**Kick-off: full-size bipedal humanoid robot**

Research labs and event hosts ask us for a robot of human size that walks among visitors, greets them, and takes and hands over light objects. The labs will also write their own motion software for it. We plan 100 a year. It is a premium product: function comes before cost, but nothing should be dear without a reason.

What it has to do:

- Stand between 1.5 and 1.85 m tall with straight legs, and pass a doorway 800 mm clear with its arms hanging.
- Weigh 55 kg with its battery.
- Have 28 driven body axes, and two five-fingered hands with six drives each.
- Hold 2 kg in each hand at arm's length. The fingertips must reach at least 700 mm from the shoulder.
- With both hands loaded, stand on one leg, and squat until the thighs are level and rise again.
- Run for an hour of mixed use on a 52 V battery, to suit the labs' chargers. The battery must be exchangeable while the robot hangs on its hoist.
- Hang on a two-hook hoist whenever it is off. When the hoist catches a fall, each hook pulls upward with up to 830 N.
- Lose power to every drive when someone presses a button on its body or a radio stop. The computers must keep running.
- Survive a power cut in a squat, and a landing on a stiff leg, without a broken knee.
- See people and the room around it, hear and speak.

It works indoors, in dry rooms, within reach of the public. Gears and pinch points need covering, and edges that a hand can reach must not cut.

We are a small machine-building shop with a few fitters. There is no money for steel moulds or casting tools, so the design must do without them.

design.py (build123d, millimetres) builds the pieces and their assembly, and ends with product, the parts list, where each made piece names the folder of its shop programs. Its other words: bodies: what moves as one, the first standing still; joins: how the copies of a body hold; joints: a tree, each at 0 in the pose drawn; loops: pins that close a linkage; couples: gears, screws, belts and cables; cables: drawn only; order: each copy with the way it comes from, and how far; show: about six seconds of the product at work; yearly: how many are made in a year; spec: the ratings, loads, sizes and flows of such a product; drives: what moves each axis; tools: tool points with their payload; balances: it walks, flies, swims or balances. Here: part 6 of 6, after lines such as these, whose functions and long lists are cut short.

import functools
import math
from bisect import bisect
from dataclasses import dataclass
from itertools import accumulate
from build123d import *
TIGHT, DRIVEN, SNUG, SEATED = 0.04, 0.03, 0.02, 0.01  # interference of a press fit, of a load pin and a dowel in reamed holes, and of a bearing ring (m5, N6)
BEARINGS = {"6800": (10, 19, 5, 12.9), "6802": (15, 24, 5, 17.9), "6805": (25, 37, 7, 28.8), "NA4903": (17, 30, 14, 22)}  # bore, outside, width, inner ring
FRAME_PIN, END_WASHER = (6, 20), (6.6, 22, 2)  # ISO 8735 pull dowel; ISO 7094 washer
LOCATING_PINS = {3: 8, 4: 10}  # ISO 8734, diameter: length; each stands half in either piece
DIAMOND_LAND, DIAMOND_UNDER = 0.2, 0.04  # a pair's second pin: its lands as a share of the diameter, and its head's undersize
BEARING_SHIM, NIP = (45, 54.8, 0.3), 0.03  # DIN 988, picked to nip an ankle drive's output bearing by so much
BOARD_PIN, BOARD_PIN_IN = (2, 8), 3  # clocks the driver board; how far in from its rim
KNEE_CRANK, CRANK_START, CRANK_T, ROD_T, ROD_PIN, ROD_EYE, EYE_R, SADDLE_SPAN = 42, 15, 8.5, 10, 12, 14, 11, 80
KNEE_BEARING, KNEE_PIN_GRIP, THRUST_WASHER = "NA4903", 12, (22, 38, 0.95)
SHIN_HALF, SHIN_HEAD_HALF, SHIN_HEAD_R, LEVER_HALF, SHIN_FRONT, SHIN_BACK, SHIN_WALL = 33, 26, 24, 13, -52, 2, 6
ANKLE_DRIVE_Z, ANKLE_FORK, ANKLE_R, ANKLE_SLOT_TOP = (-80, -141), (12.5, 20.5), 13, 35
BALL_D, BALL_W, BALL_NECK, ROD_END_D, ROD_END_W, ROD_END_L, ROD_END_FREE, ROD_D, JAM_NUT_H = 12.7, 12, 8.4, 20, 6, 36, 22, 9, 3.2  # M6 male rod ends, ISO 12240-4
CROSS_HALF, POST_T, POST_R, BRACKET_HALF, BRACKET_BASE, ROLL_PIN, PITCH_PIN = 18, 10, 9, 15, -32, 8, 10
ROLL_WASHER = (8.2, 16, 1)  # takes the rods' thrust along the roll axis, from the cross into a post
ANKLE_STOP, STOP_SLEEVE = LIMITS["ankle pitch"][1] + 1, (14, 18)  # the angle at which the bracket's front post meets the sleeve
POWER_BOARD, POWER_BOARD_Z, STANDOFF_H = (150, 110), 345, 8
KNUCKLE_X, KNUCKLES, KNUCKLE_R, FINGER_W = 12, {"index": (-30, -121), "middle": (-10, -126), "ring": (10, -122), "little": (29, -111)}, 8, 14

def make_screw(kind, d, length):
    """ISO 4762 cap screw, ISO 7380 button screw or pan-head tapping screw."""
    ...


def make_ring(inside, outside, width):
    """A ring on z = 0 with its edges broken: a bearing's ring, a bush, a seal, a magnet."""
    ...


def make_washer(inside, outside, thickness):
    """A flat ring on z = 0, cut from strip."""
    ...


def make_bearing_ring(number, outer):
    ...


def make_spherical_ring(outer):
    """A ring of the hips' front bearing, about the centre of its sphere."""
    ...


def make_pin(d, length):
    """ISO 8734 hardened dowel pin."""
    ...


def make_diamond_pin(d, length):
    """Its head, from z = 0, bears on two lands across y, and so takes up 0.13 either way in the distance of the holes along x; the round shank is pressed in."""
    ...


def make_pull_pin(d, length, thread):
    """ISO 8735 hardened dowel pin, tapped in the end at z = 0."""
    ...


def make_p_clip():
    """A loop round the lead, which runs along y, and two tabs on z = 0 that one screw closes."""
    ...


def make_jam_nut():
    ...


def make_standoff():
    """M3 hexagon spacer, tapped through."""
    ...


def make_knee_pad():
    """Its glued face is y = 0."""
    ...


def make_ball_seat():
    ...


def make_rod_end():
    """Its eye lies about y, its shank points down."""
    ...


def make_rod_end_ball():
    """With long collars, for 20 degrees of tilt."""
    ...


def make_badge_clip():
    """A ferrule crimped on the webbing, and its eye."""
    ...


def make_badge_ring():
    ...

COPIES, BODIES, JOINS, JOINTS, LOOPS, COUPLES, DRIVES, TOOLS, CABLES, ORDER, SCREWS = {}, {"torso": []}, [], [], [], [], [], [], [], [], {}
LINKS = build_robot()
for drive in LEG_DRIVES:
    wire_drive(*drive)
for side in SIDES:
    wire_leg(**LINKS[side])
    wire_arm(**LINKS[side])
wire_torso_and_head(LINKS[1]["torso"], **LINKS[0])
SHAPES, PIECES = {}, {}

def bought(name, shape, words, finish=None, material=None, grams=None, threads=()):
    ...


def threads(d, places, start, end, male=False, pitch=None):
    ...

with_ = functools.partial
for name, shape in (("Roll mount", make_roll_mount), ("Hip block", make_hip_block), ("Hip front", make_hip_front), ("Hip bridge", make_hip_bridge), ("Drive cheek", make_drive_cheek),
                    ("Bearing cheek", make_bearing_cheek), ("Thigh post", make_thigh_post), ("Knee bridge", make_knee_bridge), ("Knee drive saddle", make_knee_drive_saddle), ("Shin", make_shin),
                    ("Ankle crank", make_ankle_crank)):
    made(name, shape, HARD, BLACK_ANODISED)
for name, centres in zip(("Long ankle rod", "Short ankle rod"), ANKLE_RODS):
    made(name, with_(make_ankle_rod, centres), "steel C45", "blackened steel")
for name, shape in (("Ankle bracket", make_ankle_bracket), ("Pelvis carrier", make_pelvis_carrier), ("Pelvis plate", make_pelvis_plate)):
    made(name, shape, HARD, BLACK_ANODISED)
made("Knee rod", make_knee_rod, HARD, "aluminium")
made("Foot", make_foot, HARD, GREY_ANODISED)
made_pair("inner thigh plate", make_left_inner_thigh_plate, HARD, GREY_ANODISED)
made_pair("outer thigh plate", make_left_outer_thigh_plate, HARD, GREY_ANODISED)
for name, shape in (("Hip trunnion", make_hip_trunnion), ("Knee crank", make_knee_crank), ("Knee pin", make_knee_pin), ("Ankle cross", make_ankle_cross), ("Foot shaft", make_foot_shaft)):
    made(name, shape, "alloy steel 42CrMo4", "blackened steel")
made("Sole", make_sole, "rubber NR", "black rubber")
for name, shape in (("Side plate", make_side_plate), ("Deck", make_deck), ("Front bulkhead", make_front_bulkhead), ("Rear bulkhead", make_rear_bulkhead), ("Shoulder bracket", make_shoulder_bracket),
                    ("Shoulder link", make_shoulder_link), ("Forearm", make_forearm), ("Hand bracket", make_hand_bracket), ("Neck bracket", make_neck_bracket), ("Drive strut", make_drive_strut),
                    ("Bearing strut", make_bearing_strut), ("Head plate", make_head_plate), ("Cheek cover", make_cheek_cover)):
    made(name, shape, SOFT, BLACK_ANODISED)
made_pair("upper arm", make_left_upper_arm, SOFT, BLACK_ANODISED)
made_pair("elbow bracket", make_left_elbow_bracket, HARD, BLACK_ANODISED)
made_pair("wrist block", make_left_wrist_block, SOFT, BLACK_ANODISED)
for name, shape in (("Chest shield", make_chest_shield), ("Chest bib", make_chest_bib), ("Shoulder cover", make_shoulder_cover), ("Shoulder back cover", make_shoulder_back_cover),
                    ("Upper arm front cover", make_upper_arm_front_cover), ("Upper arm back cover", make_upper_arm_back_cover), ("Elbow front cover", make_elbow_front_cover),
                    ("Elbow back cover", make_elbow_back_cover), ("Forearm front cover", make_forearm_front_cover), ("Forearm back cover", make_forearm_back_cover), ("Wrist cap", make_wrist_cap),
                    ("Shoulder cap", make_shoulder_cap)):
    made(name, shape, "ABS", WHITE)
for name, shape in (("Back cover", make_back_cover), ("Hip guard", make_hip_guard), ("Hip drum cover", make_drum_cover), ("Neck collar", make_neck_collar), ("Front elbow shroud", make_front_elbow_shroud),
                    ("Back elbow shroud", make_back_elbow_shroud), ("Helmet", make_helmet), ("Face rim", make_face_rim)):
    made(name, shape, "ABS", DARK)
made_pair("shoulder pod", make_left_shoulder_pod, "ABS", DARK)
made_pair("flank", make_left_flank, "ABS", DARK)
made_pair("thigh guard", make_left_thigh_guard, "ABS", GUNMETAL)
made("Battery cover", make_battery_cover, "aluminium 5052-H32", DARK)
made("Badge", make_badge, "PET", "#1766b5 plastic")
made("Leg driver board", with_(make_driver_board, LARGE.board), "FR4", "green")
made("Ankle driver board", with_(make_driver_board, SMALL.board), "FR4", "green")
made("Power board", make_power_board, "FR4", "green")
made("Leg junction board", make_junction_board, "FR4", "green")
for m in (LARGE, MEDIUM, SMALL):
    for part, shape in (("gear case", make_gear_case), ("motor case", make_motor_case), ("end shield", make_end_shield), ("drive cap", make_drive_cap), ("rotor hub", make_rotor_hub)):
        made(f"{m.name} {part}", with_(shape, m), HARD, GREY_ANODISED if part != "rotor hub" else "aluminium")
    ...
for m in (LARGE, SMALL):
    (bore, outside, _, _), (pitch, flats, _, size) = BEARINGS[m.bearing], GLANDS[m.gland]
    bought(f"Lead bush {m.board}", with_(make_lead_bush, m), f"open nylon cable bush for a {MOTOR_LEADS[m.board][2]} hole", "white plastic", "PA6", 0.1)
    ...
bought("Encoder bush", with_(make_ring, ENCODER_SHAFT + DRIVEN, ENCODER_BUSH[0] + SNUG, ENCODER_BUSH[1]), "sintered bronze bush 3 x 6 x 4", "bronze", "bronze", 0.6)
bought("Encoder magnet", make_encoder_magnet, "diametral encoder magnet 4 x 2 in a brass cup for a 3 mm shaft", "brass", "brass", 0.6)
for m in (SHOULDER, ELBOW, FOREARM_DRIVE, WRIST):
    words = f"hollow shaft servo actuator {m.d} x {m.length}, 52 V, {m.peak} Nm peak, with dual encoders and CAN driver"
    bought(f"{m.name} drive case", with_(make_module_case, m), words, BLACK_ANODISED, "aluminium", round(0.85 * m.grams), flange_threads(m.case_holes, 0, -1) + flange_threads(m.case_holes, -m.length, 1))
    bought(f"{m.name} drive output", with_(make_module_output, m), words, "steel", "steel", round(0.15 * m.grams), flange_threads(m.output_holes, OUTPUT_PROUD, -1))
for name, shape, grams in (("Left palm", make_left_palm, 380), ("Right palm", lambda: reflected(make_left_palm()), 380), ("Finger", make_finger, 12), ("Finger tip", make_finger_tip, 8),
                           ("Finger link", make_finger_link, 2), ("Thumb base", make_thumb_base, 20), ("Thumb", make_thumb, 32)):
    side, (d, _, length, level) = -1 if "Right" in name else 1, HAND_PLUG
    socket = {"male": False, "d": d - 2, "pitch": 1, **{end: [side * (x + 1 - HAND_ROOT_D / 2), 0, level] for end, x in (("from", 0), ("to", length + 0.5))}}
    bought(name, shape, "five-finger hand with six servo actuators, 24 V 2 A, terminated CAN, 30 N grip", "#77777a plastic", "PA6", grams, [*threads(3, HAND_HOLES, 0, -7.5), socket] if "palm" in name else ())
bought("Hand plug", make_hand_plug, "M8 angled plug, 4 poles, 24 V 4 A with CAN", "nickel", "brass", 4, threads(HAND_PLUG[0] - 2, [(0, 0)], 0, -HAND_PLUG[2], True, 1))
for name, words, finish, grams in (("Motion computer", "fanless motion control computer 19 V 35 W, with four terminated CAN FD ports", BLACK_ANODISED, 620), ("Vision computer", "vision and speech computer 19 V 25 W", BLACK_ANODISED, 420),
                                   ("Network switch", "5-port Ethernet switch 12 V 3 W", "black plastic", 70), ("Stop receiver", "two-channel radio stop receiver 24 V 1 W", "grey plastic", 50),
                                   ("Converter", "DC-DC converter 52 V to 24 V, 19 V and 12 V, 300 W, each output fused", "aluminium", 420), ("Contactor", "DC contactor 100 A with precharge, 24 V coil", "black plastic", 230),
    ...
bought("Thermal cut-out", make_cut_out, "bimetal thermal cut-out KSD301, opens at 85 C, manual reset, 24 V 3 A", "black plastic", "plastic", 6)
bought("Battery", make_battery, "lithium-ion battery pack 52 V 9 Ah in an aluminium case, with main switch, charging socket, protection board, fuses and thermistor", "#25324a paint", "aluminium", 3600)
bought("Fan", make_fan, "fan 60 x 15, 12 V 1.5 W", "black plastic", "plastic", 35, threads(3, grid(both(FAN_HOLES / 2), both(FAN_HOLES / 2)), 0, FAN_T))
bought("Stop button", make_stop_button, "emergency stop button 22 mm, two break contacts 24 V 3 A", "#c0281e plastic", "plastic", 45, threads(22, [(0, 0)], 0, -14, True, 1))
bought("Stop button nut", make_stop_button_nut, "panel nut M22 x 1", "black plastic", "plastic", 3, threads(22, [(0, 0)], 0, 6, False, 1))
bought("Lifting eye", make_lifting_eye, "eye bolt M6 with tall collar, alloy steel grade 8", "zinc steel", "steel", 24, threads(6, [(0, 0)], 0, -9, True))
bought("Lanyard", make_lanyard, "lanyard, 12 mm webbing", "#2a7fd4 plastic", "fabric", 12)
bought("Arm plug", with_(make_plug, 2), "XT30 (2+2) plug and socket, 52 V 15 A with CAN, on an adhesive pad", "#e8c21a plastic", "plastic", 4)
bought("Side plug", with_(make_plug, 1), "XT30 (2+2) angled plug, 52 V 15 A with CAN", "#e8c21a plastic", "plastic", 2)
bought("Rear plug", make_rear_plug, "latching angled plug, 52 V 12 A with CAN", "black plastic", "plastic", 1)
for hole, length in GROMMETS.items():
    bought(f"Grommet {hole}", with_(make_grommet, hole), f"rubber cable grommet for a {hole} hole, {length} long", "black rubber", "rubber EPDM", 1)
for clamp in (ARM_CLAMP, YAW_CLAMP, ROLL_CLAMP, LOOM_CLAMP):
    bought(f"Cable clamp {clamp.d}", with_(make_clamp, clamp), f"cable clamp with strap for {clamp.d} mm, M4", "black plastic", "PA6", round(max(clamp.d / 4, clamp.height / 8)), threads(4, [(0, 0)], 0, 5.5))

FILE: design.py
bought("P-clip", make_p_clip, "stainless P-clip for a 6 mm cable, M3", "stainless steel", "stainless steel", 1.5)
bought("Badge clip", make_badge_clip, "crimp end with eye for 12 mm webbing", "nickel", "steel", 3)
bought("Badge ring", make_badge_ring, "split ring 14 x 1.2", "nickel", "steel", 0.5)
bought("Spacer", make_standoff, f"hexagon spacer M3 x {STANDOFF_H}", "brass", "brass", 1.2, threads(3, [(0, 0)], 0, STANDOFF_H))
bought("Jam nut", make_jam_nut, "ISO4035 M6")
bought("Rod end", make_rod_end, "rod end M6 male, high misalignment", "blackened steel", "steel", 16, threads(6, [(0, 0)], -14, -ROD_END_L, True))
bought("Rod end ball", make_rod_end_ball, "rod end M6 male, high misalignment", "chrome", "steel", 6)
bought("Ball seat", make_ball_seat, "hardened cone spacer for an M6 rod end, 13 x 3", "blackened steel", "hardened steel", 1.6)
bought("Thrust washer", with_(make_ring, *THRUST_WASHER), "PTFE-lined thrust washer 22 x 38 x 1", "bronze", "bronze", 5)
bought("Roll washer", with_(make_washer, *ROLL_WASHER), "PTFE-lined thrust washer 8 x 16 x 1", "bronze", "bronze", 1.2)
bought("Bearing shim", with_(make_washer, *BEARING_SHIM), "DIN 988 shim ring 45 x 55 x 0.3", "steel", "steel", 1.8)
bought("Knee stop pad", make_knee_pad, "polyurethane bumper pad 18 x 8 x 4, 95 Shore A", "black rubber", "rubber PU", 0.7)
bought("Stop sleeve", with_(make_ring, 0.97 * PITCH_PIN, *STOP_SLEEVE), "polyurethane bumper sleeve 14 x 18, tight on a 10 mm pin, 95 Shore A", "black rubber", "rubber PU", 1.6)
bought("End washer", with_(make_ring, *END_WASHER), "ISO 7094 washer 6.6 x 22 x 2", "steel", "steel", 5.4)
for name, d, length, thread in (("Roll pin", ROLL_PIN, 2 * POST_T, 5), ("Frame pin", *FRAME_PIN, 4)):
    bought(name, with_(make_pull_pin, d, length, thread), f"ISO 8735 hardened dowel pin {d} x {length}, tapped M{thread}", "steel", "hardened steel", round(0.0055 * d * d * length, 1), threads(thread, [(0, 0)], 0, 2 * thread))
bought("Rod bush", with_(make_ring, ROD_PIN + 0.04, ROD_EYE + 2 * TIGHT, ROD_T), "PTFE-lined plain bush 12 x 14 x 10", "bronze", "bronze", 3)
bought("Pitch bush", with_(make_ring, PITCH_PIN + 0.06, PITCH_PIN + 2 + TIGHT, ANKLE_FORK[1] - ANKLE_FORK[0]), "PTFE-lined plain bush 10 x 12 x 8", "bronze", "bronze", 2)
bought("Roll bush", with_(make_ring, ROLL_PIN + 0.06, ROLL_PIN + 2 + TIGHT, POST_T), "PTFE-lined plain bush 8 x 10 x 10", "bronze", "bronze", 2)
for name, d, length in (("Ankle pin", PITCH_PIN, 40), ("Lever pin", ROD_PIN, 2 * LEVER_HALF), ("Board pin", *BOARD_PIN), *((f"Locating pin {d}", d, length) for d, length in LOCATING_PINS.items())):
    bought(name, with_(make_pin, d, length), f"ISO 8734 hardened dowel pin {d} x {length}", "steel", "hardened steel", round(0.0062 * d * d * length, 1))
for d, length in LOCATING_PINS.items():
    bought(f"Diamond pin {d}", with_(make_diamond_pin, d, length), f"hardened diamond locating pin {d} x {length}, head {d - DIAMOND_UNDER:g}", "steel", "hardened steel", round(0.005 * d * d * length, 1))
for number in BEARINGS:
    for ring, outer in (("outer", True), ("inner", False)):
        needle = ("sealed needle roller bearing NA 4903 2RS, 17 x 30 x 14, C0 11 kN", "steel", "steel", 20)
        bought(f"Bearing {number} {ring} ring", with_(make_bearing_ring, number, outer), *(needle if number == KNEE_BEARING else [f"BEARING {number}"]))
for ring, outer, grams in (("outer", True, 21), ("inner", False, 17)):
    bought(f"Bearing GE17 {ring} ring", with_(make_spherical_ring, outer), "PTFE-lined spherical plain bearing GE 17 C, 17 x 30 x 14, C0 56 kN", "steel", "steel", grams)
for name, (kind, d, length) in SCREWS.items():
    bought(name, with_(make_screw, kind, d, length), {"Cap screw": "ISO4762 M", "Button screw": "ISO7380 M", "Tapping screw": "TAPPING "}[kind] + f"{d}x{length}")


def limb(side, **angles):
    return {f"{side} {joint.replace('_', ' ')}": angle for joint, angle in angles.items()}


def grasp(side, angle):
    return {f"{side} {finger} finger": angle for finger in KNUCKLES}


def stride(side, lift):
    return limb(side, hip_pitch=38 * lift, knee=55 * lift, ankle_pitch=8 * lift, hip_roll=4 * lift, hip_yaw=8 * lift, ankle_roll=4 * lift)


REACH = (limb("right", shoulder_pitch=-56, shoulder_roll=22, arm_twist=11, elbow=-50, forearm_twist=62, wrist_roll=0, wrist_pitch=0, thumb_swing=40)
         | limb("left", shoulder_pitch=55, shoulder_roll=16, arm_twist=-12, elbow=30, forearm_twist=15, wrist_roll=-10, wrist_pitch=-20, thumb_swing=-70, thumb_bend=-35))
SHOW = [(limb("right", arm_twist=40, wrist_roll=12, shoulder_roll=14) | {"neck yaw": -45, "neck pitch": -10}, 0.7),
        (limb("right", arm_twist=0, wrist_roll=-12, wrist_pitch=15), 0.5),
        (limb("right", arm_twist=40, wrist_roll=12, wrist_pitch=-15) | {"neck yaw": 40}, 0.7),
        (REACH | {"neck yaw": 5, "neck pitch": 16}, 1),
        (REACH | grasp("left", 55) | grasp("right", 40) | limb("left", elbow=48, wrist_pitch=10, thumb_swing=-20, thumb_bend=-10) | limb("right", thumb_bend=20), 0.6),
        (stride("left", 1) | limb("left", shoulder_pitch=0, elbow=8) | limb("right", shoulder_pitch=-45) | {"neck yaw": -12, "neck pitch": 0}, 0.7),
        (stride("left", 0), 0.5),
        (stride("right", 1) | limb("left", shoulder_pitch=45) | limb("right", shoulder_pitch=-90), 0.7),
        (stride("right", 0) | limb("left", shoulder_pitch=18) | limb("right", shoulder_pitch=-70), 0.6)]


def placed(piece):
    shape = SHAPES[piece]()
    return [shape.moved(place) for place in COPIES[piece]]


if __name__ == "__main__":
    assembly = Compound(children=[
        *placed("Roll mount"),  # Roll mount
        *placed("Hip block"),  # Hip block
        *placed("Hip front"),  # Hip front
        *placed("Hip bridge"),  # Hip bridge
        *placed("Drive cheek"),  # Drive cheek
        *placed("Bearing cheek"),  # Bearing cheek
        *placed("Thigh post"),  # Thigh post
        *placed("Knee bridge"),  # Knee bridge
        *placed("Knee drive saddle"),  # Knee drive saddle
        *placed("Shin"),  # Shin
        *placed("Ankle crank"),  # Ankle crank
        *placed("Long ankle rod"),  # Long ankle rod
        *placed("Short ankle rod"),  # Short ankle rod
        *placed("Ankle bracket"),  # Ankle bracket
        *placed("Pelvis carrier"),  # Pelvis carrier
        *placed("Pelvis plate"),  # Pelvis plate
        *placed("Knee rod"),  # Knee rod
        *placed("Foot"),  # Foot
        *placed("Left inner thigh plate"),  # Left inner thigh plate
        *placed("Right inner thigh plate"),  # Right inner thigh plate
        *placed("Left outer thigh plate"),  # Left outer thigh plate
        *placed("Right outer thigh plate"),  # Right outer thigh plate
        *placed("Hip trunnion"),  # Hip trunnion
        *placed("Knee crank"),  # Knee crank
        *placed("Knee pin"),  # Knee pin
        *placed("Ankle cross"),  # Ankle cross
        *placed("Foot shaft"),  # Foot shaft
        *placed("Sole"),  # Sole
        *placed("Side plate"),  # Side plate
        *placed("Deck"),  # Deck
        *placed("Front bulkhead"),  # Front bulkhead
        *placed("Rear bulkhead"),  # Rear bulkhead
        *placed("Shoulder bracket"),  # Shoulder bracket
        *placed("Shoulder link"),  # Shoulder link
        *placed("Forearm"),  # Forearm
        *placed("Hand bracket"),  # Hand bracket
        *placed("Neck bracket"),  # Neck bracket
        *placed("Drive strut"),  # Drive strut
        *placed("Bearing strut"),  # Bearing strut
        *placed("Head plate"),  # Head plate
        *placed("Cheek cover"),  # Cheek cover
        *placed("Left upper arm"),  # Left upper arm
        *placed("Right upper arm"),  # Right upper arm
        *placed("Left elbow bracket"),  # Left elbow bracket
        *placed("Right elbow bracket"),  # Right elbow bracket
        *placed("Left wrist block"),  # Left wrist block
        *placed("Right wrist block"),  # Right wrist block
        *placed("Chest shield"),  # Chest shield
        *placed("Chest bib"),  # Chest bib
        *placed("Shoulder cover"),  # Shoulder cover
        *placed("Shoulder back cover"),  # Shoulder back cover
        *placed("Upper arm front cover"),  # Upper arm front cover
        *placed("Upper arm back cover"),  # Upper arm back cover
        *placed("Elbow front cover"),  # Elbow front cover
        *placed("Elbow back cover"),  # Elbow back cover
        *placed("Forearm front cover"),  # Forearm front cover
        *placed("Forearm back cover"),  # Forearm back cover
        *placed("Wrist cap"),  # Wrist cap
        *placed("Shoulder cap"),  # Shoulder cap
        *placed("Back cover"),  # Back cover
        *placed("Hip guard"),  # Hip guard
        *placed("Hip drum cover"),  # Hip drum cover
        *placed("Neck collar"),  # Neck collar
        *placed("Front elbow shroud"),  # Front elbow shroud
        *placed("Back elbow shroud"),  # Back elbow shroud
        *placed("Helmet"),  # Helmet
        *placed("Face rim"),  # Face rim
        *placed("Left shoulder pod"),  # Left shoulder pod
        *placed("Right shoulder pod"),  # Right shoulder pod
        *placed("Left flank"),  # Left flank
        *placed("Right flank"),  # Right flank
        *placed("Left thigh guard"),  # Left thigh guard
        *placed("Right thigh guard"),  # Right thigh guard
        *placed("Battery cover"),  # Battery cover
        *placed("Badge"),  # Badge
        *placed("Leg driver board"),  # Leg driver board
        *placed("Ankle driver board"),  # Ankle driver board
        *placed("Power board"),  # Power board
        *placed("Leg junction board"),  # Leg junction board
        *placed("Large gear case"),  # Large gear case
        *placed("Large motor case"),  # Large motor case
        *placed("Large end shield"),  # Large end shield
        *placed("Large drive cap"),  # Large drive cap
        *placed("Large rotor hub"),  # Large rotor hub
        *placed("Large output ring"),  # Large output ring
        *placed("Large lip seal"),  # Large lip seal
        *placed("Large planet carrier"),  # Large planet carrier
        *placed("Large ring gear"),  # Large ring gear
        *placed("Large sun gear"),  # Large sun gear
        *placed("Large output bearing outer ring"),  # Large output bearing outer ring
        *placed("Large output bearing inner ring"),  # Large output bearing inner ring
        *placed("Large stator"),  # Large stator
        *placed("Large rotor magnets"),  # Large rotor magnets
        *placed("Large encoder shaft"),  # Large encoder shaft
        *placed("Medium gear case"),  # Medium gear case
        *placed("Medium motor case"),  # Medium motor case
        *placed("Medium end shield"),  # Medium end shield
        *placed("Medium drive cap"),  # Medium drive cap
        *placed("Medium rotor hub"),  # Medium rotor hub
        *placed("Medium output ring"),  # Medium output ring
        *placed("Medium lip seal"),  # Medium lip seal
        *placed("Medium planet carrier"),  # Medium planet carrier
        *placed("Medium ring gear"),  # Medium ring gear
        *placed("Medium sun gear"),  # Medium sun gear
        *placed("Medium output bearing outer ring"),  # Medium output bearing outer ring
        *placed("Medium output bearing inner ring"),  # Medium output bearing inner ring
        *placed("Medium stator"),  # Medium stator
        *placed("Medium rotor magnets"),  # Medium rotor magnets
        *placed("Medium encoder shaft"),  # Medium encoder shaft
        *placed("Small gear case"),  # Small gear case
        *placed("Small motor case"),  # Small motor case
        *placed("Small end shield"),  # Small end shield
        *placed("Small drive cap"),  # Small drive cap
        *placed("Small rotor hub"),  # Small rotor hub
        *placed("Small planet carrier"),  # Small planet carrier
        *placed("Small ring gear"),  # Small ring gear
        *placed("Small sun gear"),  # Small sun gear
        *placed("Small output bearing outer ring"),  # Small output bearing outer ring
        *placed("Small output bearing inner ring"),  # Small output bearing inner ring
        *placed("Small stator"),  # Small stator
        *placed("Small rotor magnets"),  # Small rotor magnets
        *placed("Small encoder shaft"),  # Small encoder shaft
        *placed("Lead bush 68"),  # Lead bush 68
        *placed("Encoder ring 6802"),  # Encoder ring 6802
        *placed("Wave washer 6802"),  # Wave washer 6802
        *placed("Gap pad 68"),  # Gap pad 68
        *placed("Cable gland M12"),  # Cable gland M12
        *placed("Lead bush 45"),  # Lead bush 45
        *placed("Encoder ring 6800"),  # Encoder ring 6800
        *placed("Wave washer 6800"),  # Wave washer 6800
        *placed("Gap pad 45"),  # Gap pad 45
        *placed("Cable gland M8"),  # Cable gland M8
        *placed("Encoder bush"),  # Encoder bush
        *placed("Encoder magnet"),  # Encoder magnet
        *placed("Shoulder drive case"),  # Shoulder drive case
        *placed("Shoulder drive output"),  # Shoulder drive output
        *placed("Elbow drive case"),  # Elbow drive case
        *placed("Elbow drive output"),  # Elbow drive output
        *placed("Forearm drive case"),  # Forearm drive case
        *placed("Forearm drive output"),  # Forearm drive output
        *placed("Wrist drive case"),  # Wrist drive case
        *placed("Wrist drive output"),  # Wrist drive output
        *placed("Left palm"),  # Left palm
        *placed("Right palm"),  # Right palm
        *placed("Finger"),  # Finger
        *placed("Finger tip"),  # Finger tip
        *placed("Finger link"),  # Finger link
        *placed("Thumb base"),  # Thumb base
        *placed("Thumb"),  # Thumb
        *placed("Hand plug"),  # Hand plug
        *placed("Motion computer"),  # Motion computer
        *placed("Vision computer"),  # Vision computer
        *placed("Network switch"),  # Network switch
        *placed("Stop receiver"),  # Stop receiver
        *placed("Converter"),  # Converter
        *placed("Contactor"),  # Contactor
        *placed("Brake resistor"),  # Brake resistor
        *placed("Thermal cut-out"),  # Thermal cut-out
        *placed("Hand converter"),  # Hand converter
        *placed("Loudspeaker"),  # Loudspeaker
        *placed("Inertial unit"),  # Inertial unit
        *placed("Lidar"),  # Lidar
        *placed("Depth camera"),  # Depth camera
        *placed("Microphone array"),  # Microphone array
        *placed("Battery dock"),  # Battery dock
        *placed("Battery"),  # Battery
        *placed("Fan"),  # Fan
        *placed("Stop button"),  # Stop button
        *placed("Stop button nut"),  # Stop button nut
        *placed("Lifting eye"),  # Lifting eye
        *placed("Lanyard"),  # Lanyard
        *placed("Arm plug"),  # Arm plug
        *placed("Side plug"),  # Side plug
        *placed("Rear plug"),  # Rear plug
        *placed("Grommet 12"),  # Grommet 12
        *placed("Grommet 14"),  # Grommet 14
        *placed("Grommet 16"),  # Grommet 16
        *placed("Grommet 18"),  # Grommet 18
        *placed("Cable clamp 6"),  # Cable clamp 6
        *placed("Cable clamp 7"),  # Cable clamp 7
        *placed("Cable clamp 8"),  # Cable clamp 8
        *placed("Cable clamp 18"),  # Cable clamp 18
        *placed("P-clip"),  # P-clip
        *placed("Badge clip"),  # Badge clip
        *placed("Badge ring"),  # Badge ring
        *placed("Spacer"),  # Spacer
        *placed("Jam nut"),  # Jam nut
        *placed("Rod end"),  # Rod end
        *placed("Rod end ball"),  # Rod end ball
        *placed("Ball seat"),  # Ball seat
        *placed("Thrust washer"),  # Thrust washer
        *placed("Roll washer"),  # Roll washer
        *placed("Bearing shim"),  # Bearing shim
        *placed("Knee stop pad"),  # Knee stop pad
        *placed("Stop sleeve"),  # Stop sleeve
        *placed("End washer"),  # End washer
        *placed("Roll pin"),  # Roll pin
        *placed("Frame pin"),  # Frame pin
        *placed("Rod bush"),  # Rod bush
        *placed("Pitch bush"),  # Pitch bush
        *placed("Roll bush"),  # Roll bush
        *placed("Ankle pin"),  # Ankle pin
        *placed("Lever pin"),  # Lever pin
        *placed("Board pin"),  # Board pin
        *placed("Locating pin 3"),  # Locating pin 3
        *placed("Diamond pin 3"),  # Diamond pin 3
        *placed("Locating pin 4"),  # Locating pin 4
        *placed("Diamond pin 4"),  # Diamond pin 4
        *placed("Bearing 6800 outer ring"),  # Bearing 6800 outer ring
        *placed("Bearing 6800 inner ring"),  # Bearing 6800 inner ring
        *placed("Bearing 6802 outer ring"),  # Bearing 6802 outer ring
        *placed("Bearing 6802 inner ring"),  # Bearing 6802 inner ring
        *placed("Bearing GE17 outer ring"),  # Bearing GE17 outer ring
        *placed("Bearing GE17 inner ring"),  # Bearing GE17 inner ring
        *placed("Bearing 6805 outer ring"),  # Bearing 6805 outer ring
        *placed("Bearing 6805 inner ring"),  # Bearing 6805 inner ring
        *placed("Bearing NA4903 outer ring"),  # Bearing NA4903 outer ring
        *placed("Bearing NA4903 inner ring"),  # Bearing NA4903 inner ring
        *placed("Button screw M3x10"),  # Button screw M3x10
        *placed("Button screw M4x10"),  # Button screw M4x10
        *placed("Button screw M4x12"),  # Button screw M4x12
        *placed("Button screw M4x14"),  # Button screw M4x14
        *placed("Cap screw M5x18"),  # Cap screw M5x18
        *placed("Cap screw M5x30"),  # Cap screw M5x30
        *placed("Cap screw M2.5x40"),  # Cap screw M2.5x40
        *placed("Cap screw M3x8"),  # Cap screw M3x8
        *placed("Cap screw M4x14"),  # Cap screw M4x14
        *placed("Cap screw M6x25"),  # Cap screw M6x25
        *placed("Cap screw M6x20"),  # Cap screw M6x20
        *placed("Cap screw M5x16"),  # Cap screw M5x16
        *placed("Cap screw M3x45"),  # Cap screw M3x45
        *placed("Cap screw M3x55"),  # Cap screw M3x55
        *placed("Cap screw M5x12"),  # Cap screw M5x12
        *placed("Button screw M6x10"),  # Button screw M6x10
        *placed("Cap screw M4x10"),  # Cap screw M4x10
        *placed("Cap screw M5x60"),  # Cap screw M5x60
        *placed("Button screw M6x12"),  # Button screw M6x12
        *placed("Tapping screw 2.9x13"),  # Tapping screw 2.9x13
        *placed("Cap screw M5x20"),  # Cap screw M5x20
        *placed("Cap screw M5x14"),  # Cap screw M5x14
        *placed("Cap screw M5x25"),  # Cap screw M5x25
        *placed("Cap screw M4x18"),  # Cap screw M4x18
        *placed("Cap screw M4x16"),  # Cap screw M4x16
        *placed("Cap screw M3x16"),  # Cap screw M3x16
        *placed("Button screw M3x8"),  # Button screw M3x8
        *placed("Cap screw M3x14"),  # Cap screw M3x14
        *placed("Cap screw M3x25"),  # Cap screw M3x25
        *placed("Button screw M3x12"),  # Button screw M3x12
        *placed("Button screw M3x6"),  # Button screw M3x6
        *placed("Cap screw M3x10"),  # Cap screw M3x10
        *placed("Cap screw M3x35"),  # Cap screw M3x35
        *placed("Button screw M3x18"),  # Button screw M3x18
        *placed("Cap screw M4x25"),  # Cap screw M4x25
        *placed("Cap screw M4x45"),  # Cap screw M4x45
    ])

product = {
    "name": "Full-size bipedal humanoid robot",
    "yearly": 100,
    "pieces": PIECES,
    "bodies": BODIES,
    "joins": JOINS,  # every screw in metal is set with medium threadlocker, which is not listed
    "joints": JOINTS,
    "loops": LOOPS,
    "couples": COUPLES,
    "drives": DRIVES,
    "tools": TOOLS,
    "balances": True,
    # Rails. The pack (9 Ah, 60 A peak) has the main switch, the charging socket and a fuse for each of its two outputs, and plugs onto the dock.
    # It is charged to 57.4 V, which leaves it room to take what the drives give back. When it can't, or the contactor is open, the power
    # board's chopper, which lives on the bus itself, holds the bus at 60 V with the brake resistor (4 ohm, 900 W for half a second).
    # Should the chopper stick on, the thermal cut-out on the resistor opens at 85 C, after about 10 s, and stays open: the live core of the lead
    # from stop receiver to contactor coil runs through it, so the contactor drops, precharge and all, and the pack is off the bus.
    # 52 V motors: dock > contactor > power board; fused there at 30 A a leg, 10 A an arm, 5 A the neck.
    # 52 V logic: dock (6 A) > converter > 19 V 4 A both computers; 12 V 2 A switch, fans, lidar; 24 V 1 A stop receiver and contactor coil.
    # Legs: trunk (6 mm2 and CAN FD) > junction board > a plugged lead to each of roll, yaw, pitch and knee (2.5 mm2, bus in and out) and,
    # behind a 7.5 A fuse, to both ankle drives (0.6 mm2). Each motor, its two encoders and its thermistor are on the driver board in its own cap.
    # Arm and neck motors and encoders: the driver in each module, chained on the arm's or neck's lead (2 x 0.75 mm2 and CAN: four cores, as
    # its plugs have) through the hollow shafts. Hands: that lead > hand converter in the forearm > 24 V 3 A and CAN > hand plug. There are no brakes.
    # The buses run from the motion computer (blue lead) over the power board. Each has 120 ohms at both ends: the computer and, in a leg, 240 on each
    # ankle board; in the right arm the hand; the left arm's bus runs from its hand, past the computer's port with its resistor off, to the neck's pitch drive.
    # Inertial unit: motion computer, USB. Camera and microphones: a USB lead each to the vision computer, which also drives the loudspeaker.
    # Lidar: Ethernet from the switch and 12 V from the converter, in one lead. Stop button and radio stop: two channels of the stop receiver,
    # which drops the contactor's coil and so cuts all drives, the hands' too; the computers stay on.
    "cables": CABLES,
    "order": ORDER,
    "show": [{"move": move, "seconds": seconds} for move, seconds in SHOW],
    "spec": {"grams": 55000, "volts": 52, "run_hours": 1,
             "loads": [{"on": f"Lifting eye-{k}", "newtons": 830, "way": [0, 0, 1]} for k in (1, 2)]},  # the hoist catches it at three times its weight
}
